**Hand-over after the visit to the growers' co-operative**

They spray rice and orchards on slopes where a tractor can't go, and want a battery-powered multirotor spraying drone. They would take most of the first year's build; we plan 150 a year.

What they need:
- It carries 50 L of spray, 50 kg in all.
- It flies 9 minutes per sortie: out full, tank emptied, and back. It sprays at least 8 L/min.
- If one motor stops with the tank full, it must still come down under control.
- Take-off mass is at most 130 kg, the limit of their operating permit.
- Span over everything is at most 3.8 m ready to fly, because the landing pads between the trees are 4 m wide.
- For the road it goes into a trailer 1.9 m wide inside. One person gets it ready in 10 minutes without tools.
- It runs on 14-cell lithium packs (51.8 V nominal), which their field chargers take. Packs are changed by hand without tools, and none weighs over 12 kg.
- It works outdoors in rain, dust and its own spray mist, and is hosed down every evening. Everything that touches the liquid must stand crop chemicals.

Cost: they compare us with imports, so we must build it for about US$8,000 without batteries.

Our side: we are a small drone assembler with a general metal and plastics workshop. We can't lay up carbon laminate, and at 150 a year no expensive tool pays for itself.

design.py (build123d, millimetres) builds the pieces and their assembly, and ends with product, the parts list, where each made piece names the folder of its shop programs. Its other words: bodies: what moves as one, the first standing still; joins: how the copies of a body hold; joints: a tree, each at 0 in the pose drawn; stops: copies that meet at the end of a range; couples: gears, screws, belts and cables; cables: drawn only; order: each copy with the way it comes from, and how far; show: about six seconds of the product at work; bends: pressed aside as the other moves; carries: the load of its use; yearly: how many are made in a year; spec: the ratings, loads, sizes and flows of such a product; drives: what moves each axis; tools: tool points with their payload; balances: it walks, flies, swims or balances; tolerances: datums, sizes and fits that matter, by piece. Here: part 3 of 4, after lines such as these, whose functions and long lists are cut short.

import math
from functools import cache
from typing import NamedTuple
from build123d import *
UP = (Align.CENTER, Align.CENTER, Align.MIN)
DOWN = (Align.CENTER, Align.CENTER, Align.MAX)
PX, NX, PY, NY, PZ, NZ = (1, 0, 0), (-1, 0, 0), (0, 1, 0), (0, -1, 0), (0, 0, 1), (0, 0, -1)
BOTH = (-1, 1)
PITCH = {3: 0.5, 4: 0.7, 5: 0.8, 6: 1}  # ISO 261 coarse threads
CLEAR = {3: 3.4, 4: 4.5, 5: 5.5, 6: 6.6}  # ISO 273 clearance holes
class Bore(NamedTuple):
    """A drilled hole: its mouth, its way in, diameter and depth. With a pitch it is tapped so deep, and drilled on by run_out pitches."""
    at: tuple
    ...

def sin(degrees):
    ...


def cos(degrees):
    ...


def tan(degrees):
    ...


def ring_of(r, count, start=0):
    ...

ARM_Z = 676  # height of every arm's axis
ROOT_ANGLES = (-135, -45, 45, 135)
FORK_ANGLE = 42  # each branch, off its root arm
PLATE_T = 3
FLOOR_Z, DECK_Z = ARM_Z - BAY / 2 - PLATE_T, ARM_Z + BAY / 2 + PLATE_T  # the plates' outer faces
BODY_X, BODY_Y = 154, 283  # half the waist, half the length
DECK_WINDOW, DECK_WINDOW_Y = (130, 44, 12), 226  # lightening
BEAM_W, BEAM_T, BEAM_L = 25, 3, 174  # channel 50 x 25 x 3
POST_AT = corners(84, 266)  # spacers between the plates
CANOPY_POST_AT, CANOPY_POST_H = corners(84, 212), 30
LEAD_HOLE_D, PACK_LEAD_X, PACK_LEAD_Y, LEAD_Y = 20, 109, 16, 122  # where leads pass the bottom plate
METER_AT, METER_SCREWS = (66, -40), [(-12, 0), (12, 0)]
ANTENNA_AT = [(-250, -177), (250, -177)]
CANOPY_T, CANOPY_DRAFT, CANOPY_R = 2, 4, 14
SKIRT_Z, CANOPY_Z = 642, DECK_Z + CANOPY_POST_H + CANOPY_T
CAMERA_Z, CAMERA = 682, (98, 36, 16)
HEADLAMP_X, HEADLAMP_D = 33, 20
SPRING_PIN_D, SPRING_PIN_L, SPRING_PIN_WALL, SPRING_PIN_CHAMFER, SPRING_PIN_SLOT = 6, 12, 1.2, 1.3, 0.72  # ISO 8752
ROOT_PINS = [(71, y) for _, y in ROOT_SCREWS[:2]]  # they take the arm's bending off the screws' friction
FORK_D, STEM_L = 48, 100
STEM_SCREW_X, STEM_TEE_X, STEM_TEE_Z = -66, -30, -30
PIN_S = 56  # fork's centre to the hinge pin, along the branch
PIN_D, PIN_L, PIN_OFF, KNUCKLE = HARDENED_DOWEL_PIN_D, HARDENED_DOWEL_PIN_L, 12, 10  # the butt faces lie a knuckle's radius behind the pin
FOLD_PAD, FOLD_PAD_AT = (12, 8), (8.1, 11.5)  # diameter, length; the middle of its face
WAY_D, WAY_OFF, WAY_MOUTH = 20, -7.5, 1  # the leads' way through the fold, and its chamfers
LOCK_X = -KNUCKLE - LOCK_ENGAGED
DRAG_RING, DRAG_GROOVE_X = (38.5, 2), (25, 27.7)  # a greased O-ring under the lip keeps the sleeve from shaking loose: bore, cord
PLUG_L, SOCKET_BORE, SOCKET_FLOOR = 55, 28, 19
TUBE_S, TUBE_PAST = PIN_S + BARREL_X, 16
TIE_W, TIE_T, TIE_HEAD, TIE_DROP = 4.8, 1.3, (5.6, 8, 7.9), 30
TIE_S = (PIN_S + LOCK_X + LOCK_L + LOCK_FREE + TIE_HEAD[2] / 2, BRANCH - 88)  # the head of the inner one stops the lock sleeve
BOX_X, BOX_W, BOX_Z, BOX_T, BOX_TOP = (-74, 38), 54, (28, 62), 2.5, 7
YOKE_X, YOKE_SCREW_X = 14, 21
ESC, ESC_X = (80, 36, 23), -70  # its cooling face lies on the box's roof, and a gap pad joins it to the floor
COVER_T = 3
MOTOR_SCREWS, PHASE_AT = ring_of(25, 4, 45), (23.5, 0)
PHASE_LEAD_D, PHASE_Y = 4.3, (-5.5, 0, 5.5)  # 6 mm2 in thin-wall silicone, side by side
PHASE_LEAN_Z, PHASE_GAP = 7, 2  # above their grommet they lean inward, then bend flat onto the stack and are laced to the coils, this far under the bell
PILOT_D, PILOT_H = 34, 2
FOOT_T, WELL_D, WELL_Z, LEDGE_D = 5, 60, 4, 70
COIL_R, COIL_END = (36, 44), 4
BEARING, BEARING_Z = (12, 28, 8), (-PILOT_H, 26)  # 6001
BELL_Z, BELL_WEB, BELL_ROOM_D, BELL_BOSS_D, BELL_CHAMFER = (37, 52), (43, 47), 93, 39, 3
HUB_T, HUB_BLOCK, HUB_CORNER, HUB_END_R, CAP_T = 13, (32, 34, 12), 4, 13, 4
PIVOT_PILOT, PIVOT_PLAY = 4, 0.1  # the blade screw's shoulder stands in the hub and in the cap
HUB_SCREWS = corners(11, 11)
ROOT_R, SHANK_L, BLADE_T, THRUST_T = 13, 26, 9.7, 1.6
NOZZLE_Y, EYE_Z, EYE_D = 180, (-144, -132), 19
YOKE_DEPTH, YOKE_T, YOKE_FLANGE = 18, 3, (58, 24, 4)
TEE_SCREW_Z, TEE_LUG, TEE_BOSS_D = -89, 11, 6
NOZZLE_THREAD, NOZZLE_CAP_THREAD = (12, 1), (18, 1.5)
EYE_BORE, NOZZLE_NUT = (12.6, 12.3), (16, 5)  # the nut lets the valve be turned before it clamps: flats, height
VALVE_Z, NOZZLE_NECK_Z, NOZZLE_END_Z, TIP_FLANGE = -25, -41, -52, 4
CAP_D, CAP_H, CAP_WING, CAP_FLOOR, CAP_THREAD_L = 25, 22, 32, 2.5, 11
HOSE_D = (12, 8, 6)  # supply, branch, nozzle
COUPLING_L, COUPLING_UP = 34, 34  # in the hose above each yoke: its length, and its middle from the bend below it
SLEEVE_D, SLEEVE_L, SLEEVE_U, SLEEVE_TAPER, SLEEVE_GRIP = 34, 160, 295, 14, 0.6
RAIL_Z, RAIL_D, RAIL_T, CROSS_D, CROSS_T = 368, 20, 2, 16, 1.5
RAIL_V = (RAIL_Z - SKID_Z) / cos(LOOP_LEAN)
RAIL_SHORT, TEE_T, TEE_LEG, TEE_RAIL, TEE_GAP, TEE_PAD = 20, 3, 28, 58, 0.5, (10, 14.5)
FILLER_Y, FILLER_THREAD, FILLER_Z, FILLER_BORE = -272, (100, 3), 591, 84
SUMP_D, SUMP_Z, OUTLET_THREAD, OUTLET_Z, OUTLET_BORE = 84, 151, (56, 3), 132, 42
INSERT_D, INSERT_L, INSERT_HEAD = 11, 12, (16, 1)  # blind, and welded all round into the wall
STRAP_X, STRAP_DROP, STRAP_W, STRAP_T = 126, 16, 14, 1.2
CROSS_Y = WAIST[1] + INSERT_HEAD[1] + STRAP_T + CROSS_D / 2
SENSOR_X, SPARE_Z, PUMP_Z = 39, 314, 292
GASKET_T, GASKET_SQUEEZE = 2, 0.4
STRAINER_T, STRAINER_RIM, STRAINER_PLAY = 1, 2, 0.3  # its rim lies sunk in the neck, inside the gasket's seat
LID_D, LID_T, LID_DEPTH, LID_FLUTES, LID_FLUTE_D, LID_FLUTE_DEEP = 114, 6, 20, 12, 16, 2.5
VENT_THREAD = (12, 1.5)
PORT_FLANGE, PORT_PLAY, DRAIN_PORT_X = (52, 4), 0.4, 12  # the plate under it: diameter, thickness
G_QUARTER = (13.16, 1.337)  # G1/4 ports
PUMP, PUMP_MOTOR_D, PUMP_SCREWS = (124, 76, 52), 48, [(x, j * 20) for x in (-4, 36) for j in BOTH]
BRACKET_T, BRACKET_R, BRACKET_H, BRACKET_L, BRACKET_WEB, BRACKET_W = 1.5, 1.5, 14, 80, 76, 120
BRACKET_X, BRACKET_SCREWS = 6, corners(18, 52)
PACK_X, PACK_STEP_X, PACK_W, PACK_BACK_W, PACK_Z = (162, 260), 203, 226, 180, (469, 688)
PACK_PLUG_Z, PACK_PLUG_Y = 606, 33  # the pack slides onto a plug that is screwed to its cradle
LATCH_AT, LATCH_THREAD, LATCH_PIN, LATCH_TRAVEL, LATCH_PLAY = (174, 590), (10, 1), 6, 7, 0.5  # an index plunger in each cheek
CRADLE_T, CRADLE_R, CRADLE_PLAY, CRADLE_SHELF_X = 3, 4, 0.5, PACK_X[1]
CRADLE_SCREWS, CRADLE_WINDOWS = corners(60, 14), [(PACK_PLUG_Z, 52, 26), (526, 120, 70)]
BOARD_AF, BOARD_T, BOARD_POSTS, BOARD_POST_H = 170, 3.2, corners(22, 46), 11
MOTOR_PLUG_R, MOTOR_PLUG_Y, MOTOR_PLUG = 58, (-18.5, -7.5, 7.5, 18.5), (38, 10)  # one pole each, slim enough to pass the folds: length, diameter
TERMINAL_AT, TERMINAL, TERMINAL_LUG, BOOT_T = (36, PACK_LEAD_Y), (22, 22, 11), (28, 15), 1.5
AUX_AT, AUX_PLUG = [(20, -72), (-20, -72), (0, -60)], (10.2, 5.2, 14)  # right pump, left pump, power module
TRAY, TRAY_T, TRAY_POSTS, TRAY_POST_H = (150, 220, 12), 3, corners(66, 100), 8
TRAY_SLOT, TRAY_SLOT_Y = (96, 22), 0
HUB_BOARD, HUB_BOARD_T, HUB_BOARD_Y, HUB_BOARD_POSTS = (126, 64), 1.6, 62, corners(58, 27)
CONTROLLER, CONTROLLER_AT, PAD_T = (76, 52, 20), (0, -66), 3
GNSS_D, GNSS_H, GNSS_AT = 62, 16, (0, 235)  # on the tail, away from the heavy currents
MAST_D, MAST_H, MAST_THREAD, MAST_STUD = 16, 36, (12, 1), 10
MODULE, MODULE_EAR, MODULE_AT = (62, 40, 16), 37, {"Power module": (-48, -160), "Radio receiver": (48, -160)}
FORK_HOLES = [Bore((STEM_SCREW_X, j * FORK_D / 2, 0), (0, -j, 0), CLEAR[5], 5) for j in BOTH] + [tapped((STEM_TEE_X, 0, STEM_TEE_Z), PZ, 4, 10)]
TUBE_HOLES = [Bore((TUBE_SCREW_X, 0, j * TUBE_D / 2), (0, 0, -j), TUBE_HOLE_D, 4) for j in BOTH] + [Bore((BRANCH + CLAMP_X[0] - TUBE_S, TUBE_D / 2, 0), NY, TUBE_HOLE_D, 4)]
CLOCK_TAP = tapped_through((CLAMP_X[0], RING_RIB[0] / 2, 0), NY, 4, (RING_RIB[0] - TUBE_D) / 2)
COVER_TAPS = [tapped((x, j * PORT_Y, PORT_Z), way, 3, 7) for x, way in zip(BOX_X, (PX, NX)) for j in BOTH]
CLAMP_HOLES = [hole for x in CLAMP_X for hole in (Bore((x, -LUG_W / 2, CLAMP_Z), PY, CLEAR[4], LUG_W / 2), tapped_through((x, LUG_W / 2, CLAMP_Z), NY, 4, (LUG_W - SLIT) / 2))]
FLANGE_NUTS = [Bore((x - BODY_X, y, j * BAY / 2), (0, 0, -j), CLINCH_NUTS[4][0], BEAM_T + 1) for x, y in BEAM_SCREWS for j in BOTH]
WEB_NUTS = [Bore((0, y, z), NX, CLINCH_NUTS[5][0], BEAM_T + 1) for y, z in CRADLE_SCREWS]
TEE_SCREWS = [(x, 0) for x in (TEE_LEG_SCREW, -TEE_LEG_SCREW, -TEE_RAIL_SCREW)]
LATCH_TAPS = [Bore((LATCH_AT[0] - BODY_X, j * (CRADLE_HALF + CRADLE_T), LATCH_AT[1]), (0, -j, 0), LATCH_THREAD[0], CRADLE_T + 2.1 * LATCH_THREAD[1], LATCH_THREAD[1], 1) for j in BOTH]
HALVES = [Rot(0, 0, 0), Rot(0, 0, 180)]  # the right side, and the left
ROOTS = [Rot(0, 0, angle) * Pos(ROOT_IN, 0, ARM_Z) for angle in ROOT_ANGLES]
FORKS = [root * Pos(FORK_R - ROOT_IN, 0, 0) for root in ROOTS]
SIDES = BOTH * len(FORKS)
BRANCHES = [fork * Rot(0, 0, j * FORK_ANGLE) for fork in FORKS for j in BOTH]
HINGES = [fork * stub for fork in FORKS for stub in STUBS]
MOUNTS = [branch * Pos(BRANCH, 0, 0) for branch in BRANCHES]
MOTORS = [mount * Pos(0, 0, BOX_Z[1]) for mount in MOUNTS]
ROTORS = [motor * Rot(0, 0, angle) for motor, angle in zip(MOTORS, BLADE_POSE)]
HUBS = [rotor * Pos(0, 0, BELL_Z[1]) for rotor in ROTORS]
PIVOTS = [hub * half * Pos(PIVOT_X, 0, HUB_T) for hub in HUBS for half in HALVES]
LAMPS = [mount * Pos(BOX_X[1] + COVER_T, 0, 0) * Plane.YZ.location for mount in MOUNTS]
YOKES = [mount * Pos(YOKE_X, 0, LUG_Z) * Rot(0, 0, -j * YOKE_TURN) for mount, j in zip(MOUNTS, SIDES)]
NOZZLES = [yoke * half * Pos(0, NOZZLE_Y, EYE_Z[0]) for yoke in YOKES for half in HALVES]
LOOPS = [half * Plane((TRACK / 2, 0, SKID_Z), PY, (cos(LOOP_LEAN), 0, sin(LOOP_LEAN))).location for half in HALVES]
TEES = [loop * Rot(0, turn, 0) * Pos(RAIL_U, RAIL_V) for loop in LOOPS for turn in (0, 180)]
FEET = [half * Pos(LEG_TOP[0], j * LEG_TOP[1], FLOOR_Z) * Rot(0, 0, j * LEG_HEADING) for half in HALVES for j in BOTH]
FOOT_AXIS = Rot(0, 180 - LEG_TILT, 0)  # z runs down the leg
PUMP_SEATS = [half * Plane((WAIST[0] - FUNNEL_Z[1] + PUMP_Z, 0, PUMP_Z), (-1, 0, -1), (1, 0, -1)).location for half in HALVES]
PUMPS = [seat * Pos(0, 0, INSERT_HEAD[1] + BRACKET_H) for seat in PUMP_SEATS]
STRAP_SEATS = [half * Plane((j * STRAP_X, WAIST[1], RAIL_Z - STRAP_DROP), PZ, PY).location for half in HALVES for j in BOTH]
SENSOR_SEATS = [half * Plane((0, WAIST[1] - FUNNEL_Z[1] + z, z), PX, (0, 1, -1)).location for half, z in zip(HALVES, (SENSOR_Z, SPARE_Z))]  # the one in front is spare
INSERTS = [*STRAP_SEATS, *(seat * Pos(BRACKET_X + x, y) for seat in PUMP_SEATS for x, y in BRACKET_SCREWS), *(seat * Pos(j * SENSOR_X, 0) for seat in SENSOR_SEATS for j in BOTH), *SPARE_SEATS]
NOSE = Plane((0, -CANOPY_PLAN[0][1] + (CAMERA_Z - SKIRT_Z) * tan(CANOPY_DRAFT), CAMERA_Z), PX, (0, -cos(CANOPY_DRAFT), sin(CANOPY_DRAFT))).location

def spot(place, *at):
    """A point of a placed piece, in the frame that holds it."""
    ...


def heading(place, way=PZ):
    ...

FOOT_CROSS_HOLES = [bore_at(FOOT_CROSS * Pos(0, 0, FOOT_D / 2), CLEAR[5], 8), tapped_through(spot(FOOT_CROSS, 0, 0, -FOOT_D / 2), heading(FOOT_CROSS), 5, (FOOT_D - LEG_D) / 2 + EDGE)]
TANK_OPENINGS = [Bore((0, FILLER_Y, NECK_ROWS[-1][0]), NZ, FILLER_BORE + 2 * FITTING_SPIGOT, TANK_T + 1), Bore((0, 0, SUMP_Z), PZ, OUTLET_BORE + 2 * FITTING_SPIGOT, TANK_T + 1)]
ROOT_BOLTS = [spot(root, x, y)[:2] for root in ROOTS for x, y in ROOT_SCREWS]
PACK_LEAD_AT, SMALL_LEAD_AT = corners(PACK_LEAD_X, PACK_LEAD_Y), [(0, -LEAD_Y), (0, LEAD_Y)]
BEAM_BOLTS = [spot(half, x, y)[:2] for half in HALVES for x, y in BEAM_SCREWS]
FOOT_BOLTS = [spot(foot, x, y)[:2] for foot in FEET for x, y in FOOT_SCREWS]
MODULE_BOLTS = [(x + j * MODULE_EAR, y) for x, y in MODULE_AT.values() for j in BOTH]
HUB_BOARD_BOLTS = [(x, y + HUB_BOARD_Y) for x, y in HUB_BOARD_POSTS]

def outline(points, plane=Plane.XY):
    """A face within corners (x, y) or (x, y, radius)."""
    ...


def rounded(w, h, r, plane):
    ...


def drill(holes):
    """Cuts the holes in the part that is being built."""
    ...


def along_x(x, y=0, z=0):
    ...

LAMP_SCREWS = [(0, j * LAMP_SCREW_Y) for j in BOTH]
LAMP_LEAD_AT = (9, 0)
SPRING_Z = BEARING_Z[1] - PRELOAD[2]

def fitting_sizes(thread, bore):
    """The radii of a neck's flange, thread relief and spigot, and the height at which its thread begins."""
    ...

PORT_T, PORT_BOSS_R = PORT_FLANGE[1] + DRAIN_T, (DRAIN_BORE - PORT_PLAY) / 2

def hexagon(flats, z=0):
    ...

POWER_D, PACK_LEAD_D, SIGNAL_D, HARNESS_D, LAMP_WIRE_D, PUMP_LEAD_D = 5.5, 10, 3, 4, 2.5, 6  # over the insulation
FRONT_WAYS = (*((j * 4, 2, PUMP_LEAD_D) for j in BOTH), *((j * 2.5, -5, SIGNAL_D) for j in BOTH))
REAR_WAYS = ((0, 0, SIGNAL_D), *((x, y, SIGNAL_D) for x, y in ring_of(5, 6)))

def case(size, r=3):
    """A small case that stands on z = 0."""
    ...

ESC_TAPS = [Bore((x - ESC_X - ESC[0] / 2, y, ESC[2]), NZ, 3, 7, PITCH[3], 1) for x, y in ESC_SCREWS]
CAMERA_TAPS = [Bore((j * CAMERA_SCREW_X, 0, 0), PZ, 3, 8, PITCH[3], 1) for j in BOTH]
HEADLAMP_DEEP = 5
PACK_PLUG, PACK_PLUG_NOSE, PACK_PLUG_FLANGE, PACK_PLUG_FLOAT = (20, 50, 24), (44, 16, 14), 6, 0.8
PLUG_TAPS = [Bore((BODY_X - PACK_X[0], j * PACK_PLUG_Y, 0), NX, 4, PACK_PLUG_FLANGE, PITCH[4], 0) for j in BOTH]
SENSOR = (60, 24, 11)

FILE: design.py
@cache
def make_level_sensor():
    with BuildPart() as sensor:
        add(case(SENSOR))
        with BuildSketch():
            SlotCenterToCenter(2 * SENSOR_X, 14)
            with Locations([(j * SENSOR_X, 0) for j in BOTH]):
                Circle(CLEAR[5] / 2, mode=Mode.SUBTRACT)
        extrude(amount=2)
    return sensor.part


# Bought: the spray circuit

def port(at, way, hose, length):
    """Adds a push-in socket for a hose, whose mouth lies length along way."""
    with Locations(Plane(at, z_dir=way)):
        Cylinder(hose / 2 + 2.5, length - 2, align=UP)
        Cylinder(hose / 2 + 1.5, length, align=UP)


def passage(at, way, hose, length):
    """The way through that socket."""
    mouth = tuple(Vector(at) + Vector(way) * length)
    return [Bore(mouth, tuple(-Vector(way)), hose, 8), Bore(mouth, tuple(-Vector(way)), hose - 2.2, length + 1)]


PORT_L = 22


def tee_height(hose):
    return hose + 6


@cache
def make_hose_tee(inlet, outlet):
    """It lies on z = 0, with its screw at the origin and its inlet toward +x."""
    high = tee_height(inlet)
    middle = (TEE_LUG + (inlet - HOSE_D[1]) / 2, 0, high / 2)
    ways = [(PX, inlet), (PY, outlet), (NY, outlet)]
    with BuildPart() as tee:
        extrude(outline([(-5, -5, 4), (middle[0] + high / 2, -5), (middle[0] + high / 2, 5), (-5, 5, 4)]), high, dir=PZ)
        for way, hose in ways:
            port(middle, way, hose, PORT_L)
        drill([hole for way, hose in ways for hole in passage(middle, way, hose, PORT_L)])
        Hole(CLEAR[3 if inlet == HOSE_D[1] else 4] / 2)
    return tee.part


@cache
def make_hose_coupling():
    with BuildPart() as coupling:
        for way in (PZ, NZ):
            port((0, 0, 0), way, HOSE_D[1], COUPLING_L / 2)
        Hole(HOSE_D[1] / 2)
    return coupling.part


METER, METER_PORT_Z, METER_PORT_L = (36, 36, 28), -14, 30
METER_TAPS = [Bore((x, y, 0), NZ, 3, 6, PITCH[3], 1) for x, y in METER_SCREWS]


@cache
def make_flow_meter():
    """It hangs under z = 0; one inlet below, an outlet to each side."""
    middle, ways = (0, 0, METER_PORT_Z), (PY, NY, NZ)
    with BuildPart() as meter:
        extrude(rounded(*METER[:2], 6, Plane.XY), -METER[2])
        for way in ways:
            port(middle, way, HOSE_D[0], METER_PORT_L)
        drill([*(hole for way in ways for hole in passage(middle, way, HOSE_D[0], METER_PORT_L)), *METER_TAPS])
    return meter.part


ELBOW_Z, ELBOW_L, ELBOW_THREAD, ELBOW_D, ELBOW_BORE = -17.5, 30, 7, 21, 8.4


@cache
def make_outlet_elbow():
    with BuildPart() as elbow:
        Cylinder(G_QUARTER[0] / 2, ELBOW_THREAD, align=UP)
        extrude(hexagon(16), -5.5)
        r = ELBOW_D / 2
        revolve(outline([(0, -5.5), (r, -5.5), (r, ELBOW_Z - r, r - 1), (0, ELBOW_Z - r)], Plane.XZ))
        port((0, 0, ELBOW_Z), PX, HOSE_D[0], ELBOW_L)
        with along_x(0, 0, ELBOW_Z):
            Cylinder(r - 0.5, ELBOW_L - 3, align=UP)
        drill([*passage((0, 0, ELBOW_Z), PX, HOSE_D[0], ELBOW_L), Bore((0, 0, ELBOW_THREAD), NZ, ELBOW_BORE, ELBOW_THREAD - ELBOW_Z + 2)])
    return elbow.part


PUMP_AXIS_Z, PUMP_HEAD_X, PUMP_BELL_X, PUMP_SHAFT_D = 27, -14, (-62, -36), 8
PUMP_IN, PUMP_OUT = ((PUMP[0] / 2 - 14, 0, 30), PX, HOSE_D[0], 26), ((PUMP[0] / 2 - 20, 14 - PUMP[1] / 2, 30), NY, HOSE_D[0], 26)
PUMP_TAPS = [Bore((x, y, 0), PZ, 4, 9, PITCH[4], 1) for x, y in PUMP_SCREWS]


@cache
def make_pump():
    """Its motor is toward -x and its head toward +x."""
    length, wide, high = PUMP
    with BuildPart() as pump:
        extrude(rounded(wide, high, 9, Plane((PUMP_HEAD_X, 0, high / 2), PY, PX)), length / 2 - PUMP_HEAD_X)
        for x in (24, 44):  # the joints of the valve head
            extrude(rounded(wide + 2, high + 2, 9, Plane((x, 0, high / 2), PY, PX)) - rounded(wide - 3, high - 3, 8, Plane((x, 0, high / 2), PY, PX)), 1.5, mode=Mode.SUBTRACT)
        with along_x(PUMP_BELL_X[1] + 1, 0, PUMP_AXIS_Z):
            Cylinder(PUMP_MOTOR_D / 2 + 1, PUMP_HEAD_X - PUMP_BELL_X[1], align=UP)
        for socket in (PUMP_IN, PUMP_OUT):
            port(*socket)
        drill([*passage(*PUMP_IN), *passage(*PUMP_OUT), *PUMP_TAPS, Bore((PUMP_BELL_X[1], 0, PUMP_AXIS_Z), PX, PUMP_SHAFT_D + 0.1, 50)])
    return pump.part


@cache
def make_pump_rotor():
    back, front = PUMP_BELL_X
    with BuildPart() as rotor:
        revolve(outline([(back, 0), (back, PUMP_MOTOR_D / 2, 3), (front, PUMP_MOTOR_D / 2), (front, PUMP_SHAFT_D / 2), (front + 48, PUMP_SHAFT_D / 2), (front + 48, 0)]), Axis.X)
        drill([Bore((back, y, z), PX, 7, 3) for y, z in ring_of(14, 6)])
    return rotor.part


NOZZLE_TOP = EYE_Z[1] - EYE_Z[0] + NOZZLE_NUT[1] + 4


@cache
def make_nozzle_body():
    """With a diaphragm drip valve toward +y; its shoulder seats at z = 0."""
    stem, neck = NOZZLE_THREAD[0] / 2, NOZZLE_CAP_THREAD[0] / 2
    with BuildPart() as body:
        revolve(outline([(0, NOZZLE_TOP), (stem - 1, NOZZLE_TOP), (stem - 1, NOZZLE_TOP - 3), (stem, NOZZLE_TOP - 3), (stem, 0), (9, 0), (9, -6), (7.5, -8), (7.5, -13), (10, -15), (10, NOZZLE_NECK_Z),
                         (neck, NOZZLE_NECK_Z), (neck, NOZZLE_END_Z), (0, NOZZLE_END_Z)], Plane.XZ))
        revolve(outline([(0, 0), (9, 0), (9, 14), (13, 14), (13, 26), (11, 28), (7, 28), (6.5, 37), (0, 37)], Plane.XY.offset(VALVE_Z)), Axis((0, 0, VALVE_Z), PY))
        drill([Bore((0, 0, NOZZLE_TOP), NZ, HOSE_D[2], 12)])
        Hole(2)
    return body.part


@cache
def make_nozzle_nut():
    with BuildPart() as nut:
        extrude(hexagon(NOZZLE_NUT[0]), NOZZLE_NUT[1])
        Hole(NOZZLE_THREAD[0] / 2)
    return nut.part


CAP_SEAT_Z = NOZZLE_END_Z - TIP_FLANGE - NOZZLE_NECK_Z + 1
CAP_TAP = Bore((0, 0, 0), NZ, NOZZLE_CAP_THREAD[0], CAP_THREAD_L, NOZZLE_CAP_THREAD[1], 1.8)


@cache
def make_nozzle_cap():
    """Its mouth is at z = 0."""
    r, bore, floor = CAP_D / 2, (CAP_TAP.d - CAP_TAP.pitch) / 2, CAP_SEAT_Z - CAP_FLOOR
    with BuildPart() as cap:
        revolve(outline([(bore, 0), (r, 0), (r - 0.5, floor + 1), (9.3, floor - 1), (9, -CAP_H), (6.6, -CAP_H), (6, CAP_SEAT_Z), (bore, CAP_SEAT_Z)], Plane.XZ))
        for count, reach, drop in ((2, CAP_WING / 2, 16), (10, r + 1.2, 13)):
            with BuildSketch():
                with PolarLocations((reach + r - 2) / 2, count):
                    Rectangle(reach - r + 2, 2.4)
            extrude(amount=drop, dir=NZ, taper=1)
        drill([CAP_TAP])
    return cap.part


@cache
def make_nozzle_tip():
    """A flat fan tip with its seal, under z = 0."""
    with BuildPart() as tip:
        revolve(outline([(0.6, -16), (5, -16, 2.5), (5.6, -TIP_FLANGE), (7.5, -TIP_FLANGE), (7.5, 0), (2, 0), (2, -12), (0.6, -14)], Plane.XZ))
        with Locations((0, 0, -16)):
            Box(1.2, 12, 2.4, mode=Mode.SUBTRACT)
    return tip.part


@cache
def make_strainer(bore, depth):
    r, d = bore / 2 - 0.5, bore + 2 * STRAINER_RIM
    with BuildPart() as basket:
        revolve(outline([(d / 2, STRAINER_T), (d / 2, 0), (r, 0), (r - 3, -depth), (0, -depth), (0, 1 - depth), (r - 4, 1 - depth), (r - 1, STRAINER_T)], Plane.XZ))
        with Locations([at for share, count in ((0.25, 4), (0.62, 8)) for at in ring_of(share * r, count)]):
            Hole(0.12 * r)
    return basket.part


@cache
def make_tank_vent():
    with BuildPart() as vent:
        Cylinder(VENT_THREAD[0] / 2, 6, align=DOWN)
        extrude(hexagon(17), 3)
        Cylinder(7.5, 7, align=UP)
        Hole(1)
    return vent.part


# Every copy's place

FLIP = Rot(180, 0, 0)
BAY_Z = FLOOR_Z + PLATE_T
BOARD_Z = BAY_Z + BOARD_POST_H
TRAY_Z = DECK_Z + TRAY_POST_H
HUB_BOARD_Z = TRAY_Z + TRAY_T + TRAY_POST_H
SEAT_GAP = GASKET_T - GASKET_SQUEEZE  # a neck's rim to its cap's sealing face
FILLER = Pos(0, FILLER_Y, FILLER_Z + SEAT_GAP) * FLIP
DRAIN = Pos(0, 0, OUTLET_Z - SEAT_GAP)
ELBOWS = [DRAIN * half * Pos(DRAIN_PORT_X, 0, -PORT_T) for half in HALVES]
METERS = [half * Pos(*METER_AT, FLOOR_Z) for half in HALVES]
FORK_TEES = [fork * Pos(STEM_TEE_X, 0, STEM_TEE_Z) * Rot(0, 180, 0) for fork in FORKS]
YOKE_TEES = [yoke * Plane((-YOKE_DEPTH / 2, 0, TEE_SCREW_Z), PZ, NX).location for yoke in YOKES]
MOTOR_PLUGS = [Rot(0, 0, angle) * Pos(MOTOR_PLUG_R, y, BOARD_Z + BOARD_T) for angle in ROOT_ANGLES for y in MOTOR_PLUG_Y]  # minus and plus by turns
TERMINALS = [half * Pos(TERMINAL_AT[0], j * TERMINAL_AT[1], BOARD_Z + BOARD_T) for half in HALVES for j in BOTH]
BLADES = [pivot * Pos(0, 0, THRUST_T + BLADE_T / 2) for pivot in PIVOTS]
TO_X = Plane.YZ.location  # a flat piece's z along x, and its y up
RETAINER_T = 1.2


def level(spots, z, turn=Location()):
    return [Pos(x, y, z) * turn for x, y in spots]


def on_each(places, spots, z, turn=Location()):
    return [place * at for place in places for at in level(spots, z, turn)]


def facing(at, way):
    return Plane(at, z_dir=way).location


def over(places, holes, gap):
    """Screws for those holes, with their heads gap before the mouths."""
    return [place * facing(Vector(hole.at) - Vector(hole.along) * gap, -Vector(hole.along)) for place in places for hole in holes]


BRACKETS = [seat * Pos(BRACKET_X, 0, INSERT_HEAD[1]) for seat in PUMP_SEATS]
ESC_Z = BOX_Z[1] - BOX_TOP - ESC[2]
ESCS = [mount * Pos(ESC_X + ESC[0] / 2, 0, ESC_Z) for mount in MOUNTS]
TUBES = [branch * Pos(TUBE_S, 0, 0) for branch in BRANCHES]
LEG_SOCKETS = [foot * FOOT_AXIS for foot in FEET]
BEAMS = [half * Pos(BODY_X, 0, ARM_Z) for half in HALVES]
PACK_PLUGS = [half * Pos(PACK_X[0], 0, PACK_PLUG_Z) for half in HALVES]
CRADLES = [half * Pos(BODY_X, 0, 0) for half in HALVES]
LATCHES = over(CRADLES, LATCH_TAPS, 0)
YOKE_TEE_X, YOKE_TEE_Z = -YOKE_DEPTH / 2 - tee_height(HOSE_D[1]) / 2, TEE_SCREW_Z + TEE_LUG
HOSE_DIPS = [(Vector(spot(branch, TIE_S[1] + 14, 0, -TIE_DROP)), Vector(spot(yoke, YOKE_TEE_X, 0, YOKE_TEE_Z + PORT_L + 18))) for branch, yoke in zip(BRANCHES, YOKES)]  # from the tube down to the yoke
ORIGIN = [(0, 0)]

PLACES = {
    "Bottom plate": [Pos(0, 0, FLOOR_Z)],
    "Top plate": [Pos(0, 0, DECK_Z - PLATE_T)],
    "Side beam": BEAMS,
    "Flange nut": [at * FLIP for at in over(BEAMS, FLANGE_NUTS, -BEAM_T)],
    "Web nut": [at * FLIP for at in over(BEAMS, WEB_NUTS, -BEAM_T)],
    "Plate spacer": level(POST_AT, BAY_Z),
    "Lower arm screw, thread lock": level(ROOT_BOLTS, FLOOR_Z, FLIP),
    "Upper arm screw, thread lock": level(ROOT_BOLTS, DECK_Z),
    "Lower plate screw": level(BEAM_BOLTS + POST_AT + BOARD_POSTS, FLOOR_Z, FLIP),
    "Upper plate screw": level(BEAM_BOLTS + POST_AT, DECK_Z),
    "Lower arm pin": on_each(ROOTS, ROOT_PINS, FLOOR_Z - ARM_Z - SPRING_PIN_CHAMFER, FLIP),
    "Upper arm pin": on_each(ROOTS, ROOT_PINS, DECK_Z - ARM_Z + SPRING_PIN_CHAMFER),
    "Pack lead grommet": level(PACK_LEAD_AT, BAY_Z),
    "Front grommet": level(SMALL_LEAD_AT[:1], BAY_Z),
    "Rear grommet": level(SMALL_LEAD_AT[1:], BAY_Z),
    "Nose seal": [half * Pos(0, 0, BAY_Z) for half in HALVES],
    "Canopy": [Location()],
    "Canopy seal": [half * Pos(0, 0, DECK_Z) for half in HALVES],
    "Canopy post": level(CANOPY_POST_AT, DECK_Z),
    "Post screw": level(CANOPY_POST_AT, DECK_Z - PLATE_T, FLIP),
    "Canopy screw": level(CANOPY_POST_AT, CANOPY_Z),
    "Camera": [NOSE],
    "Headlamp": on_each([NOSE], [(j * HEADLAMP_X, 0) for j in BOTH], CAMERA[2] - HEADLAMP_DEEP),
    "Camera screw": over([NOSE], CAMERA_TAPS, CANOPY_T),
    "Rod antenna": level(ANTENNA_AT, FLOOR_Z),
    "Antenna nut": level(ANTENNA_AT, BAY_Z),
    "Board post": level(BOARD_POSTS, BAY_Z),
    "Distribution board": [Pos(0, 0, BOARD_Z)],
    "Board screw": level(BOARD_POSTS, BOARD_Z + BOARD_T),
    "Motor plug": MOTOR_PLUGS,
    "Battery terminal": TERMINALS,
    "Terminal boot": TERMINALS,
    "Small plug": level(AUX_AT, BOARD_Z + BOARD_T),
    "Tray post": level(TRAY_POSTS, DECK_Z),
    "Avionics tray": [Pos(0, 0, TRAY_Z)],
    "Tray screw": level(TRAY_POSTS, TRAY_Z + TRAY_T),
    "Hub board post": level(HUB_BOARD_BOLTS, TRAY_Z + TRAY_T),
    "Hub board": [Pos(0, HUB_BOARD_Y, HUB_BOARD_Z)],
    "Hub board screw": level(HUB_BOARD_BOLTS, HUB_BOARD_Z + HUB_BOARD_T),
    "Damping pad": [Pos(*CONTROLLER_AT, TRAY_Z + TRAY_T)],
    "Flight controller": [Pos(*CONTROLLER_AT, TRAY_Z + TRAY_T + PAD_T)],
    "Satellite antenna": [Pos(*GNSS_AT, CANOPY_Z)],
    "Mast nut": level([GNSS_AT], CANOPY_Z - CANOPY_T, FLIP),
    **{name: [Pos(*at, DECK_Z)] for name, at in MODULE_AT.items()},
    "Module screw": level(MODULE_BOLTS, DECK_Z + 3),
    "Battery cradle": CRADLES,
    "Cradle screw, thread lock": [half * facing((BODY_X + CRADLE_T, y, ARM_Z + z), PX) for half in HALVES for y, z in CRADLE_SCREWS],
    "Battery": HALVES,
    "Latch body": LATCHES,
    "Latch plunger": LATCHES,
    "Battery plug": PACK_PLUGS,
    "Plug screw": over(PACK_PLUGS, PLUG_TAPS, CRADLE_T),

    "Root arm": ROOTS,
    "Fork": FORKS,
    "Fork screw, thread lock": over(FORKS, FORK_HOLES[:2], 0),
    "Hinge pin": [hinge * Pos(0, PIN_OFF, -PIN_L / 2) for hinge in HINGES],
    "Hinge socket": HINGES,
    "Fold pad": [hinge * Pos(FOLD_PAD_AT) * TO_X for hinge in HINGES],
    "Drag ring": [hinge * Pos(sum(DRAG_GROOVE_X) / 2, 0, 0) * TO_X for hinge in HINGES],
    "Lock sleeve": [hinge * Pos(LOCK_X, 0, 0) * TO_X for hinge in HINGES],
    "Branch tube": TUBES,
    "Tube screw, thread lock": over(TUBES, TUBE_HOLES[:2], 0),
    "Hose tie": [branch * Pos(s, 0, 0) * TO_X for branch in BRANCHES for s in TIE_S],
    "Hose coupling": [facing(low + (high - low).normalized() * COUPLING_UP, high - low) for high, low in HOSE_DIPS],
    "Motor mount": MOUNTS,
    "Clamp screw, thread lock": over(MOUNTS, CLAMP_HOLES[::2], 0),
    "Clocking screw, thread lock": over(MOUNTS, [CLOCK_TAP], 0),
    "Speed controller": ESCS,
    "Gap pad": on_each(ESCS, ORIGIN, 0, FLIP),
    "Controller screw, thread lock": over(ESCS, ESC_TAPS, BOX_TOP),
    "Rear cover": [mount * Pos(BOX_X[0] - COVER_T, 0, 0) * TO_X for mount in MOUNTS],
    "Front cover": [mount * Pos(BOX_X[1], 0, 0) * TO_X for mount in MOUNTS],
    "Cover screw": over(MOUNTS, COVER_TAPS, COVER_T),
    "Lamp board": LAMPS,
    "Lamp lens": LAMPS,
    "Lens screw": on_each(LAMPS, LAMP_SCREWS, -COVER_T, FLIP),

    "Motor base": MOTORS,
    "Motor screw, thread lock": on_each(MOTORS, MOTOR_SCREWS, WELL_Z),
    "Lead bush": MOTORS,
    "Stator stack": MOTORS,
    "Stator winding": MOTORS,
    "Bearing outer ring": [motor * Pos(0, 0, z) for motor in MOTORS for z in BEARING_Z],
    "Bearing inner ring": [motor * Pos(0, 0, z) for motor in MOTORS for z in BEARING_Z],
    "Preload spring": on_each(MOTORS, ORIGIN, SPRING_Z),
    "Bearing spacer": on_each(ROTORS, ORIGIN, BEARING_Z[0] + BEARING[2]),
    "Magnet ring": ROTORS,
    "Motor bell": ROTORS,
    "Motor shaft": ROTORS,
    "Shaft washer": on_each(ROTORS, ORIGIN, BEARING_Z[0], FLIP),
    "Shaft screw, thread lock": on_each(ROTORS, ORIGIN, BEARING_Z[0] - RETAINER_T, FLIP),
    "Propeller hub": HUBS,
    "Hub cap": on_each(HUBS, ORIGIN, HUB_T + HUB_BLOCK[2]),
    "Hub screw, thread lock": on_each(HUBS, HUB_SCREWS, HUB_T + HUB_BLOCK[2] + CAP_T),
    "Thrust washer": PIVOTS,
    "Anticlockwise propeller blade": [at for k, at in enumerate(BLADES) if SIDES[k // 2] < 0],
    "Clockwise propeller blade": [at for k, at in enumerate(BLADES) if SIDES[k // 2] > 0],
    "Wave washer": on_each(PIVOTS, ORIGIN, THRUST_T + BLADE_T),
    "Blade screw, thread lock": on_each(PIVOTS, ORIGIN, -PIVOT_PILOT),

    "Nozzle yoke": YOKES,
    "Yoke screw, thread lock": on_each(YOKES, [(j * YOKE_SCREW_X, 0) for j in BOTH], 0.1 - YOKE_FLANGE[2], FLIP),
    "Yoke tee": YOKE_TEES,
    "Yoke tee screw": on_each(YOKE_TEES, ORIGIN, tee_height(HOSE_D[1])),
    "Nozzle body": NOZZLES,
    "Nozzle nut": on_each(NOZZLES, ORIGIN, EYE_Z[1] - EYE_Z[0]),
    "Nozzle tip": on_each(NOZZLES, ORIGIN, NOZZLE_END_Z),
    "Nozzle cap": on_each(NOZZLES, ORIGIN, NOZZLE_NECK_Z - 1),
    "Fork tee": FORK_TEES,
    "Fork tee screw": on_each(FORK_TEES, ORIGIN, tee_height(HOSE_D[0])),
    "Flow meter": METERS,
    "Meter screw": over(METERS, METER_TAPS, PLATE_T),

    "Skid loop": LOOPS,
    "Skid sleeve": [loop * Pos(j * SLEEVE_U, 0, 0) * TO_X for loop in LOOPS for j in BOTH],
    "Leg socket": LEG_SOCKETS,
    "Leg screw, thread lock": over(LEG_SOCKETS, FOOT_CROSS_HOLES[:1], 0),
    "Socket screw, thread lock": level(FOOT_BOLTS, BAY_Z),
    "Side rail": [loop * Pos(0, RAIL_V) for loop in LOOPS],
    "Cross rail": [half * Pos(0, CROSS_Y, RAIL_Z) * Rot(90, 0, 0) for half in HALVES],
    "Rail tee": TEES,
    "Rail tee mate": TEES,
    "Rail screw": on_each(TEES, TEE_SCREWS, TEE_PAD[1]),
    "Rail nut": on_each(TEES, TEE_SCREWS, -TEE_PAD[1], FLIP),

    "Tank": [Location()],
    "Filler neck": [Pos(TANK_OPENINGS[0].at)],
    "Outlet neck": [Pos(TANK_OPENINGS[1].at) * FLIP],
    "Tank insert": INSERTS,
    "Tank strap": on_each(STRAP_SEATS, ORIGIN, INSERT_HEAD[1]),
    "Strap screw": on_each(STRAP_SEATS, ORIGIN, INSERT_HEAD[1] + STRAP_T),
    "Filler strainer": [Pos(0, FILLER_Y, FILLER_Z - STRAINER_T)],
    "Filler gasket": [FILLER],
    "Filler cap": [FILLER],
    "Tank vent": [FILLER * Pos(0, 0, -LID_T) * FLIP],
    "Outlet strainer": [Pos(0, 0, OUTLET_Z + STRAINER_T) * FLIP],
    "Outlet gasket": [DRAIN],
    "Port plate": [DRAIN],
    "Outlet cap": [DRAIN * Pos(0, 0, -PORT_FLANGE[1])],
    "Outlet elbow": ELBOWS,
    "Level sensor": on_each(SENSOR_SEATS[:1], ORIGIN, INSERT_HEAD[1]),
    "Sensor screw": on_each(SENSOR_SEATS[:1], [(j * SENSOR_X, 0) for j in BOTH], INSERT_HEAD[1] + 2),
    "Pump bracket": BRACKETS,
    "Bracket screw": on_each(BRACKETS, BRACKET_SCREWS, BRACKET_T),
    "Pump": PUMPS,
    "Pump rotor": on_each(PUMPS, ORIGIN, PUMP_AXIS_Z),
    "Pump screw": over(PUMPS, PUMP_TAPS, BRACKET_T),
}


# Cables and hoses
# Rails: 51.8 V (58.8 V full) from two 28 Ah packs in parallel, 370 A in loaded hover and 960 A for seconds; two separate 12 V outputs of the power module; 12 V 0.1 A from each speed controller.
# Packs: each has its own button and electronic switch, stays off until it is latched and switched on, and takes no charge from the other. From its plug a 4 AWG pair goes to the
#   distribution board, and a CAN lead with charge, current and temperature to the hub board; that bus runs from pack to pack and is ended in the two plugs.
# Stop: the radio's stop switch cuts the motors and has both packs switch off; so do their buttons.
# Rotors: each has a speed controller in its mount (120 A, 180 A peak in the phases; it draws 120 A at most from the rail), two 10 AWG leads with single plugs, a throttle lead of its own from the hub board, three 6 mm2 phase leads and a lamp lead.
# Pumps: each has its own driver, a sheathed pair from its XT30 plug behind a 4 A fuse, and a throttle lead of its own. No motor has a brake or an encoder.
# The first 12 V output, with the reading of the main rail's voltage, feeds only the flight controller, on which receiver and satellite antenna hang; the rod antennas hang on the receiver.
# The second feeds the hub board, where camera, flow meters and level sensor each have their own fuse. Two harnesses carry the throttles, the sensors' signals and the packs' bus to the flight controller.
# On the hub board only plugs of one pin-out are alike: JST VH 2 for the supply; JST XA 2 for throttles, 3 for camera and sensors, 4 for the packs' bus, 10 and 11 for the harnesses.
# The plugs of the signal leads and the joints between phase leads and windings are not drawn

RED, BLACK, GREY, CLEAR_HOSE = "red rubber", "black rubber", "grey rubber", "#e6e9ee plastic"
BRAID_D = 14  # a stiff braided sleeve guards the three leads at each fold, and pushes them back into the tube as it opens
SLACK_S, SLACK_STEP, SLACK_R, SLACK_TURNS = 210, 32, 14, 3  # the leads lie coiled in the tube, with more than the 36 mm that folding takes


def run(points, r, bodies=("frame",), crossing=0):
    """A way along straight lines, bent with radius r at each corner; from corner number crossing on it lies on the second body."""
    points = [Vector(p) for p in points]
    ways = [(b - a).normalized() for a, b in zip(points, points[1:])]
    marks = [(0, points[0], ways[0])]
    for k, (corner, a, b) in enumerate(zip(points[1:], ways, ways[1:]), 1):
        back = r * tan(a.get_angle(b) / 2)
        marks += [(k, corner - a * back, a), (k, corner + b * back, b)] if back > 0.3 else [(k, corner, b)]
    marks.append((len(ways), points[-1], ways[-1]))
    marks = [m for m, n in zip(marks, marks[1:]) if (m[1] - n[1]).length > 0.3] + marks[-1:]
    return [[bodies[-1 if k >= crossing else 0], [round(v, 2) for v in at], [round(v, 4) for v in way]] for k, at, way in marks]


def cable(d, finish, points, r=0, **more):
    return {"d": d, "finish": finish, "through": run(points, r or 3.2 * d, **more)}


def on(place, *points):
    return [spot(place, *p) for p in points]

def arm_cables(i):
    """Supply and throttle from the body to one speed controller, and on to its motor and lamp."""
    j, root, branch, mount, body = SIDES[i], ROOTS[i // 2], BRANCHES[i], MOUNTS[i], f"branch {i + 1}"
    esc_x, esc_z, loop_x, butt = ESC_X + ESC[0], ESC_Z + 3.5, 32, PIN_S - KNUCKLE - 6

    def outward(in_root, in_fold, z, in_mount, phase):
        bend = (in_root - in_fold * cos(FORK_ANGLE)) / sin(FORK_ANGLE)
        slack = [(SLACK_S + n * SLACK_STEP, j * SLACK_R * cos(phase + 90 * n), SLACK_R * sin(phase + 90 * n)) for n in range(4 * SLACK_TURNS + 1)]
        return [*on(root, (30, j * in_root, z)), *on(branch, (bend, j * in_fold, z), (butt, j * in_fold, z), (TUBE_S, j * in_fold, z), (TUBE_S + PLUG_L, j * in_fold, z), *slack),
                *on(mount, (-60, in_mount, 0), (loop_x, in_mount, 0), (loop_x, in_mount, esc_z), (esc_x, in_mount, esc_z))]

    leads = []
    for k, plug, colour in zip(BOTH, MOTOR_PLUGS[2 * i:], (BLACK, RED)):
        start = on(plug, *((MOTOR_PLUG[0] + x, 0, MOTOR_PLUG[1] / 2) for x in (0, 14)))
        leads.append(cable(POWER_D, colour, start + outward(4, WAY_OFF - 0.5, 3 * k, 4.5 * k, 120 * k), 17, bodies=("frame", body), crossing=5))
    start = from_hub(MOTOR_SOCKETS[(2, 3, 4, 5, 6, 7, 0, 1)[i]], ARCH_Z)
    x = start[0][0]
    start += [(x, TRAY_SLOT_Y, ARCH_Z), (x, TRAY_SLOT_Y, THROTTLE_Z), spot(root, -60, j * 6, THROTTLE_Z - ARM_Z)]
    leads.append(cable(SIGNAL_D, GREY, start + outward(9, WAY_OFF + 4, 0, 0, 0), bodies=("frame", body), crossing=8))
    leads.append(cable(BRAID_D, BLACK, on(branch, *((s, j * (WAY_OFF + 0.8), 0) for s in (FORK_D / 2, butt, TUBE_S, TUBE_S + PLUG_L))), bodies=("frame", body), crossing=2))
    bend, top = PHASE_AT[0] - esc_x, BOX_Z[1] + BELL_WEB[0] - PHASE_GAP - PHASE_LEAD_D / 2
    for y in PHASE_Y:
        low = BOX_Z[1] - BOX_TOP - bend
        leads.append(cable(PHASE_LEAD_D, BLACK, on(mount, (esc_x, y, low), (PHASE_AT[0], y, low), (PHASE_AT[0], y, BOX_Z[1] + PHASE_LEAN_Z), (PILOT_D / 2, y, top), (COIL_R[0] + 1, y, top)), bend, bodies=(body,)))
    y = LAMP_LEAD_AT[0]
    leads.append(cable(LAMP_WIRE_D, BLACK, on(mount, (esc_x, y, esc_z), (28, y, esc_z), (28, y, 0), (BOX_X[1] + COVER_T, y, 0)), bodies=(body,)))
    return leads


ARCH_Z, THROTTLE_Z = 747, 692
MOTOR_SOCKETS = [((k - 3.5) * 12, -24) for k in range(8)]  # on the hub board
HARNESS_SOCKETS = [(0, -4), (0, 5)]  # throttles; spray and packs
DEVICE_X = {"supply": -46, "camera": -34.5, "left meter": -23, "level": -11.5, "right meter": 0, "left pump": 10.5, "right pump": 20, "left pack": 32, "right pack": 46}
DEVICE_SOCKETS = {name: (x, 24) for name, x in DEVICE_X.items()}


def from_hub(socket, arch):
    x, y = socket
    return [(x, y + HUB_BOARD_Y, HUB_BOARD_Z + HUB_BOARD_T), (x, y + HUB_BOARD_Y, arch)]


def branch_hoses(i):
    """From the fork's tee, with a loop at the fold, to the yoke's tee and its two nozzles."""
    j, fork, branch, yoke, body = SIDES[i], FORKS[i // 2], BRANCHES[i], YOKES[i], f"branch {i + 1}"
    x, z = STEM_TEE_X - TEE_LUG - 2, STEM_TEE_Z - tee_height(HOSE_D[0]) / 2
    tee_x, tee_z = YOKE_TEE_X, YOKE_TEE_Z
    way = [*on(fork, (x, j * PORT_L, z), (x, j * 46, z), (x + 22, j * 70, z - 42)), *on(branch, (72, j * 14, z - 52), (TIE_S[0] - 14, 0, -TIE_DROP)),
           *HOSE_DIPS[i], spot(yoke, tee_x, 0, tee_z + PORT_L)]
    top = EYE_Z[0] + NOZZLE_TOP
    return [cable(HOSE_D[1], CLEAR_HOSE, way, 26, bodies=("frame", body), crossing=4),
            *(cable(HOSE_D[2], CLEAR_HOSE, on(yoke, (tee_x, k * PORT_L, tee_z), (tee_x, k * 46, tee_z), (-6, k * 135, tee_z + 4), (0, k * NOZZLE_Y, top + 26), (0, k * NOZZLE_Y, top)), 36, bodies=(body,)) for k in BOTH)]


def side_cables(n):
    """One side's hoses from the outlet to its forks, and its battery leads."""
    half, pump, meter = HALVES[n], PUMPS[n], METERS[n]
    (mx, my), hose_z = METER_AT, FLOOR_Z + METER_PORT_Z
    inlet, outlet = (Vector(at) + Vector(way) * length for at, way, _, length in (PUMP_IN, PUMP_OUT))
    elbow = spot(ELBOWS[0], ELBOW_L, 0, ELBOW_Z)
    mouth = spot(PUMPS[0], *inlet)
    leads = [cable(HOSE_D[0], CLEAR_HOSE, on(half, elbow, (mouth[0] - mouth[2] + elbow[2], 0, elbow[2]), mouth)),
             cable(HOSE_D[0], CLEAR_HOSE, [*on(pump, tuple(outlet), (outlet.X, -112, outlet.Z)), *on(half, (272, -142, 335), (268, -142, 480), (225, -142, 556), (mx, my - 20, 542), (mx, my, 580), (mx, my, hose_z - METER_PORT_L))], 37)]
    for j, fork in zip(BOTH, FORKS[1 + 2 * n:3 + 2 * n] + FORKS[:1]):
        x, z = STEM_TEE_X - TEE_LUG - 2 - PORT_L, STEM_TEE_Z - tee_height(HOSE_D[0]) / 2
        leads.append(cable(HOSE_D[0], CLEAR_HOSE, [*on(half, (mx, my + j * METER_PORT_L, hose_z), (mx, j * 96, hose_z), (150, j * 150, hose_z)), *on(fork, (x - 40, 0, z), (x, 0, z))]))
    for j, colour in zip(BOTH, (BLACK, RED)):
        x, y, z = PACK_LEAD_X, j * PACK_LEAD_Y, BOARD_Z + BOARD_T + TERMINAL_LUG[1]
        leads.append(cable(PACK_LEAD_D, colour, on(half, (PACK_X[0] - PACK_PLUG[0], y, PACK_PLUG_Z), (x, y, PACK_PLUG_Z), (x, y, z), (TERMINAL_AT[0] + TERMINAL_LUG[0], y, z)), 3 * PACK_LEAD_D))
    return leads


def body_cables():
    plug_z, tray_top, module_z = BOARD_Z + BOARD_T + AUX_PLUG[2], TRAY_Z + TRAY_T, DECK_Z + MODULE[2] / 2
    (px, py), (rx, _) = MODULE_AT.values()
    module_front, module_back = py - MODULE[1] / 2, py + MODULE[1] / 2
    under, window, camera = FLOOR_Z - 8, DECK_WINDOW_Y, spot(NOSE)
    front, back, socket_z = CONTROLLER_AT[1] - CONTROLLER[1] / 2 + 1, CONTROLLER_AT[1] + CONTROLLER[1] / 2 - 1, tray_top + PAD_T + CONTROLLER[2] / 2
    leads = []
    for n, j in enumerate((1, -1)):
        (x, y), (gx, gy, _), (ax, ay) = AUX_AT[n], FRONT_WAYS[1 - n], ANTENNA_AT[1]
        leads.append(cable(PUMP_LEAD_D, BLACK, [(x, y, plug_z), (x, y, 697.9), (gx, gy - LEAD_Y, 697.9), (gx, gy - LEAD_Y, 570), (j * 160, -200, 540), (j * 234, -233, 440), (j * 234, -233, 345), (j * 236, -90, 296),
                                               spot(PUMPS[n], -24, -j * 50, PUMP_AXIS_Z), spot(PUMPS[n], -24, -j * (PUMP_MOTOR_D / 2 + 1), PUMP_AXIS_Z)], 18.5))
        gx, gy, _ = FRONT_WAYS[3 - n]
        leads.append(cable(SIGNAL_D, BLACK, [(rx + j * 8, module_front, module_z), (rx + j * 8, 10 - window, module_z), (rx + j * 8, 10 - window, 668), (gx, gy - LEAD_Y, 668), (gx, gy - LEAD_Y, 620),
                                            (j * 215, ay, 620), (j * 228, ay, under), (j * (ax - 7), ay, under)]))
        leads.append(cable(HARNESS_D, GREY, [*from_hub(HARNESS_SOCKETS[n], ARCH_Z + 5 + 5 * n), (0, 0, ARCH_Z + 5 + 5 * n), (j * 8, back + 16, socket_z), (j * 8, back, socket_z)]))
        leads.append(cable(SIGNAL_D, BLACK, [(j * 24, front, socket_z), (j * 24, -112, socket_z), (j * 32, -128, module_z + 2), (j * 32, module_back, module_z + 2)]))  # receiver, power module
    x, y = AUX_AT[2]
    leads.append(cable(HARNESS_D, RED, [(x, y, plug_z), (x, y, DECK_Z + 4), (px, module_back + 14, DECK_Z + 4), (px, module_back, DECK_Z + 4)]))
    leads.append(cable(SIGNAL_D, BLACK, [*from_hub(DEVICE_SOCKETS["supply"], ARCH_Z), (-60, 54, ARCH_Z), (-60, 0, tray_top + 6), (-60, -112, tray_top + 6), (-60, -126, module_z + 2), (-60, module_back, module_z + 2)]))
    leads.append(cable(SIGNAL_D, BLACK, [*from_hub(DEVICE_SOCKETS["camera"], ARCH_Z), (-52, 54, ARCH_Z), (-52, 0, socket_z), (-52, -190, socket_z), (-26, 6 - window, socket_z), (-26, 6 - window, camera[2]),
                                        (-2, -window - 6, camera[2]), (-2, *camera[1:])]))
    leads.append(cable(SIGNAL_D, BLACK, [(2, *camera[1:]), (2, -window - 6, camera[2]), (rx - 22, 6 - window, camera[2]), (rx - 22, 6 - window, module_z), (rx - 22, module_front, module_z)]))
    x, y = GNSS_AT
    leads.append(cable(SIGNAL_D, BLACK, [(x, y, CANOPY_Z - MAST_STUD), (x, y, DECK_Z + 6), (56, y, DECK_Z + 6), (56, 140, DECK_Z + 6), (68, 112, socket_z), (68, 10, socket_z), (24, back + 20, socket_z), (24, back, socket_z)]))
    ends = {"level": [(0, 200, 545), (0, 232, 500), (0, 270, 400), (0, 270, 350), *on(PLACES["Level sensor"][0], (0, -SENSOR[1] / 2 - 14, 6), (0, -SENSOR[1] / 2, 6))]}
    for n, (j, side) in enumerate(((1, "right"), (-1, "left"))):
        ends[f"{side} meter"] = on(METERS[n], (-METER[0] / 2 - 16, 0, -8), (-METER[0] / 2, 0, -8))
        ends[f"{side} pump"] = [(j * 160, 200, 540), (j * 234, 233, 440), (j * 234, 233, 345), (j * 236, 90, 296), *on(PUMPS[n], (-24, j * 44, PUMP_AXIS_Z), (-24, j * (PUMP_MOTOR_D / 2 + 1), PUMP_AXIS_Z))]
        ends[f"{side} pack"] = on(HALVES[n], (12, 0, PACK_PLUG_Z), (PACK_X[0] - PACK_PLUG[0], 0, PACK_PLUG_Z))
    for (gx, gy, _), name in zip(REAR_WAYS, ("level", "right meter", "right pump", "left pump", "left meter", "left pack", "right pack")):
        x, bay, low = DEVICE_SOCKETS[name][0], 670 - gy, {"meter": 625, "pack": PACK_PLUG_Z}.get(name.split()[-1], 570)
        leads.append(cable(SIGNAL_D, GREY, [*from_hub(DEVICE_SOCKETS[name], ARCH_Z), (x, 116, ARCH_Z), (x, 150, DECK_Z + 12), (x, window, DECK_Z + 12), (x, window, bay), (gx, gy + LEAD_Y, bay), (gx, gy + LEAD_Y, low), *ends[name]]))
    return leads


CABLES = [lead for i in range(len(BRANCHES)) for lead in arm_cables(i) + branch_hoses(i)] + side_cables(0) + side_cables(1) + body_cables()

# Pieces, joints and the order of assembly

MOTOR_SET = "frameless brushless outrunner motor set 92 x 30, 100 KV, 14S, 8 N m, 16 N m peak"
PUMP_UNIT = "brushless motor 44 to 60 V 70 W with its driver and diaphragm pump head, 5 L/min, 10 bar"
CAMERA_UNIT = "camera with two LED lamps, 12 V 6 W"
LATCH_UNIT = "mini index plunger for thin walls M10 x 1, pin 6, travel 7, with rest position, stainless"
ARM_PIN = "slotted spring pin ISO 8752 6 x 12, heavy duty, stainless"
UNITS = range(len(BRANCHES))


def made(folder, material, finish, **more):
    return {"folder": folder, "material": material, "finish": finish, **more}


def standard(name):
    return {"bought": name, "material": "stainless steel", "finish": "stainless steel"}


def bought(name, material, finish, grams, **more):
    return {"bought": name, "material": material, "finish": finish, "grams": grams, **more}


def thread(male, d, pitch, z0, z1):
    return {"male": male, "d": d, "pitch": pitch, "from": [0, 0, z0], "to": [0, 0, z1]}


def threads_of(holes):
    return [{"male": False, "d": hole.d, "pitch": hole.pitch, "from": hole.at, "to": tuple(Vector(hole.at) + Vector(hole.along) * hole.depth)} for hole in holes]


def neck_thread(size, bore, height):
    return thread(True, *size, fitting_sizes(size, bore)[-1], height)


def standoff(d, length, stud, material, grams):
    deep = min(length - 1 if stud else length / 2, 2.5 * d)
    foot = thread(True, d, PITCH[d], 0, -stud) if stud else thread(False, d, PITCH[d], 0, deep)
    kind = "male-female" if stud else "female-female"
    return bought(f"hexagon standoff M{d} x {length}, {kind}, {material}", material, "black plastic" if material == "PA6" else material, grams, threads=[foot, thread(False, d, PITCH[d], length, length - deep)])


def names(piece, unit=0, units=1):
    """The copies of a piece that belong to one of so many like units."""
    each = len(PLACES[piece]) // units
    return [f"{piece}-{k + 1}" for k in range(unit * each, (unit + 1) * each)]


def one(piece, k=0):
    return f"{piece}-{k + 1}"


def place_of(copy):
    piece, _, number = copy.rpartition("-")
    return PLACES[piece][int(number) - 1]


def blade(i, k):
    return one("Anticlockwise propeller blade" if SIDES[i] < 0 else "Clockwise propeller blade", i // 2 * 2 + k)


def put(copies, way, travel, **more):
    return [{"put": list(copies), "from": [round(v, 6) for v in way], "travel": travel, **more}]


def fit(copies, travel=45, way=PZ, **more):
    """Steps that bring copies in along an axis of their own; those that come the same way share a step."""
    ways = {}
    for copy in copies:
        ways.setdefault(tuple(round(v, 6) + 0 for v in heading(place_of(copy), way)), []).append(copy)
    return [step for towards, some in ways.items() for step in put(some, towards, travel, **more)]


def group(name, first, steps, way, travel):
    """Built aside on its first copy, and then put in."""
    return [{"group": name, "steps": [{"put": [first]}, *steps]}, *put([f"@{name}"], way, travel)]


def tank_steps():
    filler = group("filler", one("Filler cap"), fit(names("Filler gasket"), 30) + fit(names("Tank vent")), PZ, 40)
    outlet = group("outlet", one("Outlet cap"), fit(names("Port plate"), 40) + fit(names("Outlet gasket"), 30) + [step for elbow in names("Outlet elbow") for step in fit([elbow], 30, NZ)], NZ, 40)
    steps = fit(names("Tank insert") + names("Filler neck") + names("Outlet neck"), 30) + fit(names("Filler strainer")) + filler + fit(names("Outlet strainer")) + outlet
    return group("tank", one("Tank"), steps, PZ, 450) + fit(names("Tank strap"), 30) + fit(names("Strap screw")) + fit(names("Level sensor")) + fit(names("Sensor screw"))


def pump_steps(n):
    unit = put([one("Pump", n), one("Pump rotor", n)], heading(PUMPS[n]), 70) + fit(names("Pump screw", n, 2))
    return group(f"pump {n + 1}", one("Pump bracket", n), unit, heading(PUMPS[n]), 80) + fit(names("Bracket screw", n, 2))


def skid_steps(n):
    sleeves = [{"put": [sleeve], "along": one("Skid loop", n)} for sleeve in names("Skid sleeve", n, 2)]
    sockets = fit(names("Leg socket", n, 2), 60, NZ) + fit(names("Leg screw, thread lock", n, 2))
    inner, outer = [one("Rail tee mate", 2 * n), one("Rail tee", 2 * n + 1)], [one("Rail tee", 2 * n), one("Rail tee mate", 2 * n + 1)]
    return (put(inner, heading(LOOPS[n], NZ), 30) + group(f"skid {n + 1}", one("Skid loop", n), sleeves + sockets, heading(LOOPS[n]), 80) + put(outer, heading(LOOPS[n]), 30)
            + fit(names("Rail screw", n, 2)) + fit(names("Rail nut", n, 2), 20))


def body_steps():
    arms = [step for k in range(len(ROOTS)) for step in group(f"arm {k + 1}", one("Root arm", k), fit([one("Fork", k)], 80, PX) + fit(names("Fork screw, thread lock", k, 4))
                                                               + fit([one("Fork tee", k)]) + fit([one("Fork tee screw", k)]), PZ, 70)]
    beams = [step for n in range(2) for step in group(f"beam {n + 1}", one("Side beam", n), fit(names("Web nut", n, 2) + names("Flange nut", n, 2), 4), heading(HALVES[n], PX), 60)]
    steps = fit(names("Pack lead grommet") + names("Front grommet") + names("Rear grommet"), 20) + arms + fit(names("Lower arm screw, thread lock") + names("Lower arm pin"))
    steps += beams + fit(names("Plate spacer") + names("Board post") + names("Nose seal"), 60) + fit(names("Lower plate screw"))
    steps += fit(names("Flow meter"), 50, NZ) + fit(names("Meter screw")) + fit(names("Rod antenna"), 30, NZ) + fit(names("Antenna nut"))
    board = group("distribution", one("Distribution board"), fit(names("Motor plug") + names("Battery terminal") + names("Small plug")) + fit(names("Terminal boot")), PZ, 70)
    deck = group("deck", one("Top plate"), fit(names("Canopy post")) + fit(names("Post screw")), PZ, 45)
    return (group("body", one("Bottom plate"), steps, PZ, 200) + fit(names("Socket screw, thread lock"), 60) + deck + fit(names("Upper arm screw, thread lock") + names("Upper arm pin") + names("Upper plate screw"))
            + board + fit(names("Board screw"), 60))


def branch_steps(i):
    def mine(piece):
        return names(piece, i, len(UNITS))

    along, up = heading(BRANCHES[i], PX), PZ
    bearings = [[inner, outer] for inner, outer in zip(mine("Bearing inner ring"), mine("Bearing outer ring"))]
    bell = group(f"bell {i + 1}", *mine("Motor bell"), fit(mine("Motor shaft"), 70) + fit(mine("Magnet ring"), 45, NZ), up, 70)
    motor = group(f"motor {i + 1}", *mine("Motor base"), put(bearings[0], NZ, 20) + fit(mine("Bearing spacer") + mine("Preload spring")) + put(bearings[1], up, 20) + fit(mine("Lead bush"), 50)
                  + put(mine("Stator stack") + mine("Stator winding"), up, 45) + bell + fit(mine("Shaft washer")) + fit(mine("Shaft screw, thread lock")), up, 40)
    lamp = group(f"lamp {i + 1}", *mine("Front cover"), fit(mine("Lamp board")) + fit(mine("Lamp lens")) + fit(mine("Lens screw")), along, 40)
    controller = group(f"controller {i + 1}", *mine("Speed controller"), fit(mine("Gap pad"), 10), heading(BRANCHES[i], NX), 100)
    mount = group(f"mount {i + 1}", *mine("Motor mount"), motor + fit(mine("Motor screw, thread lock"), 70) + controller + fit(mine("Controller screw, thread lock"))
                  + fit(mine("Rear cover"), 20, NZ) + lamp + fit(mine("Cover screw")), along, 110)
    nozzles = fit(mine("Nozzle body"), 30, NZ) + fit(mine("Nozzle nut"), 20) + fit(mine("Nozzle tip"), 30, NZ) + fit(mine("Nozzle cap"), 40, NZ)
    yoke = group(f"yoke {i + 1}", *mine("Nozzle yoke"), nozzles + fit(mine("Yoke tee")) + fit(mine("Yoke tee screw")), NZ, 40)
    branch = group(f"branch {i + 1}", *mine("Branch tube"), mount + fit(mine("Clocking screw, thread lock")) + fit(mine("Clamp screw, thread lock")) + [{"put": mine("Hose tie"), "in_place": "tied"}]
                   + yoke + fit(mine("Yoke screw, thread lock"), 20), along, 70)
    socket = group(f"socket {i + 1}", *mine("Hinge socket"), fit(mine("Fold pad"), 30, NZ) + put(mine("Drag ring"), along, 110), along, 40)
    return socket + fit(mine("Hinge pin")) + put(mine("Lock sleeve"), along, 160) + branch + fit(mine("Tube screw, thread lock")) + put(mine("Hose coupling"), NZ, 30)


def avionics_steps():
    tray = fit(names("Damping pad") + names("Hub board post")) + fit(names("Flight controller") + names("Hub board")) + fit(names("Hub board screw"))
    fittings = put(names("Camera") + names("Headlamp"), heading(NOSE), 30) + fit(names("Camera screw")) + fit(names("Satellite antenna")) + fit(names("Mast nut"), 20)
    cradles = []
    for n, half in enumerate(HALVES):
        latches = [step for unit in zip(names("Latch body", n, 2), names("Latch plunger", n, 2)) for step in fit(unit, 20)]
        cradles += group(f"cradle {n + 1}", one("Battery cradle", n), fit([one("Battery plug", n)], 30, NX) + fit(names("Plug screw", n, 2)) + latches, heading(half, PX), 130)
    return (fit(names("Tray post") + names("Power module") + names("Radio receiver") + names("Canopy seal")) + fit(names("Module screw"))
            + group("tray", one("Avionics tray"), tray, PZ, 50) + fit(names("Tray screw")) + cradles + fit(names("Cradle screw, thread lock"))
            + group("canopy", one("Canopy"), fittings, PZ, 140) + fit(names("Canopy screw")))


def pack_steps(n):
    drawn = {plunger: [round(LATCH_TRAVEL * v, 3) for v in heading(place_of(plunger))] for plunger in names("Latch plunger", n, 2)}
    return fit([one("Battery", n)], PACK_OUT, PX, aside=drawn)


def propeller_steps(i):
    def mine(piece):
        return names(piece, i, len(UNITS))

    steps = fit(mine("Thrust washer")) + fit([blade(i, 0), blade(i, 1)]) + fit(mine("Wave washer")) + fit(mine("Hub cap")) + fit(mine("Blade screw, thread lock"))
    return group(f"propeller {i + 1}", *mine("Propeller hub"), steps, PZ, 40) + fit(mine("Hub screw, thread lock"))


PACK_OUT = 120
ORDER = [  # leads are drawn in with their plugs, one by one, as each arm goes on, and hoses are pushed in before the canopy; they have no steps here
    {"put": [one("Side rail")]}, *put(names("Cross rail"), NX, 40), *put([one("Side rail", 1)], NX, 40),
    *tank_steps(), *pump_steps(0), *pump_steps(1), *skid_steps(0), *skid_steps(1), *body_steps(),
    *(step for i in UNITS for step in branch_steps(i)), *avionics_steps(), *(step for i in UNITS for step in propeller_steps(i)),
    *pack_steps(0), *pack_steps(1),
]
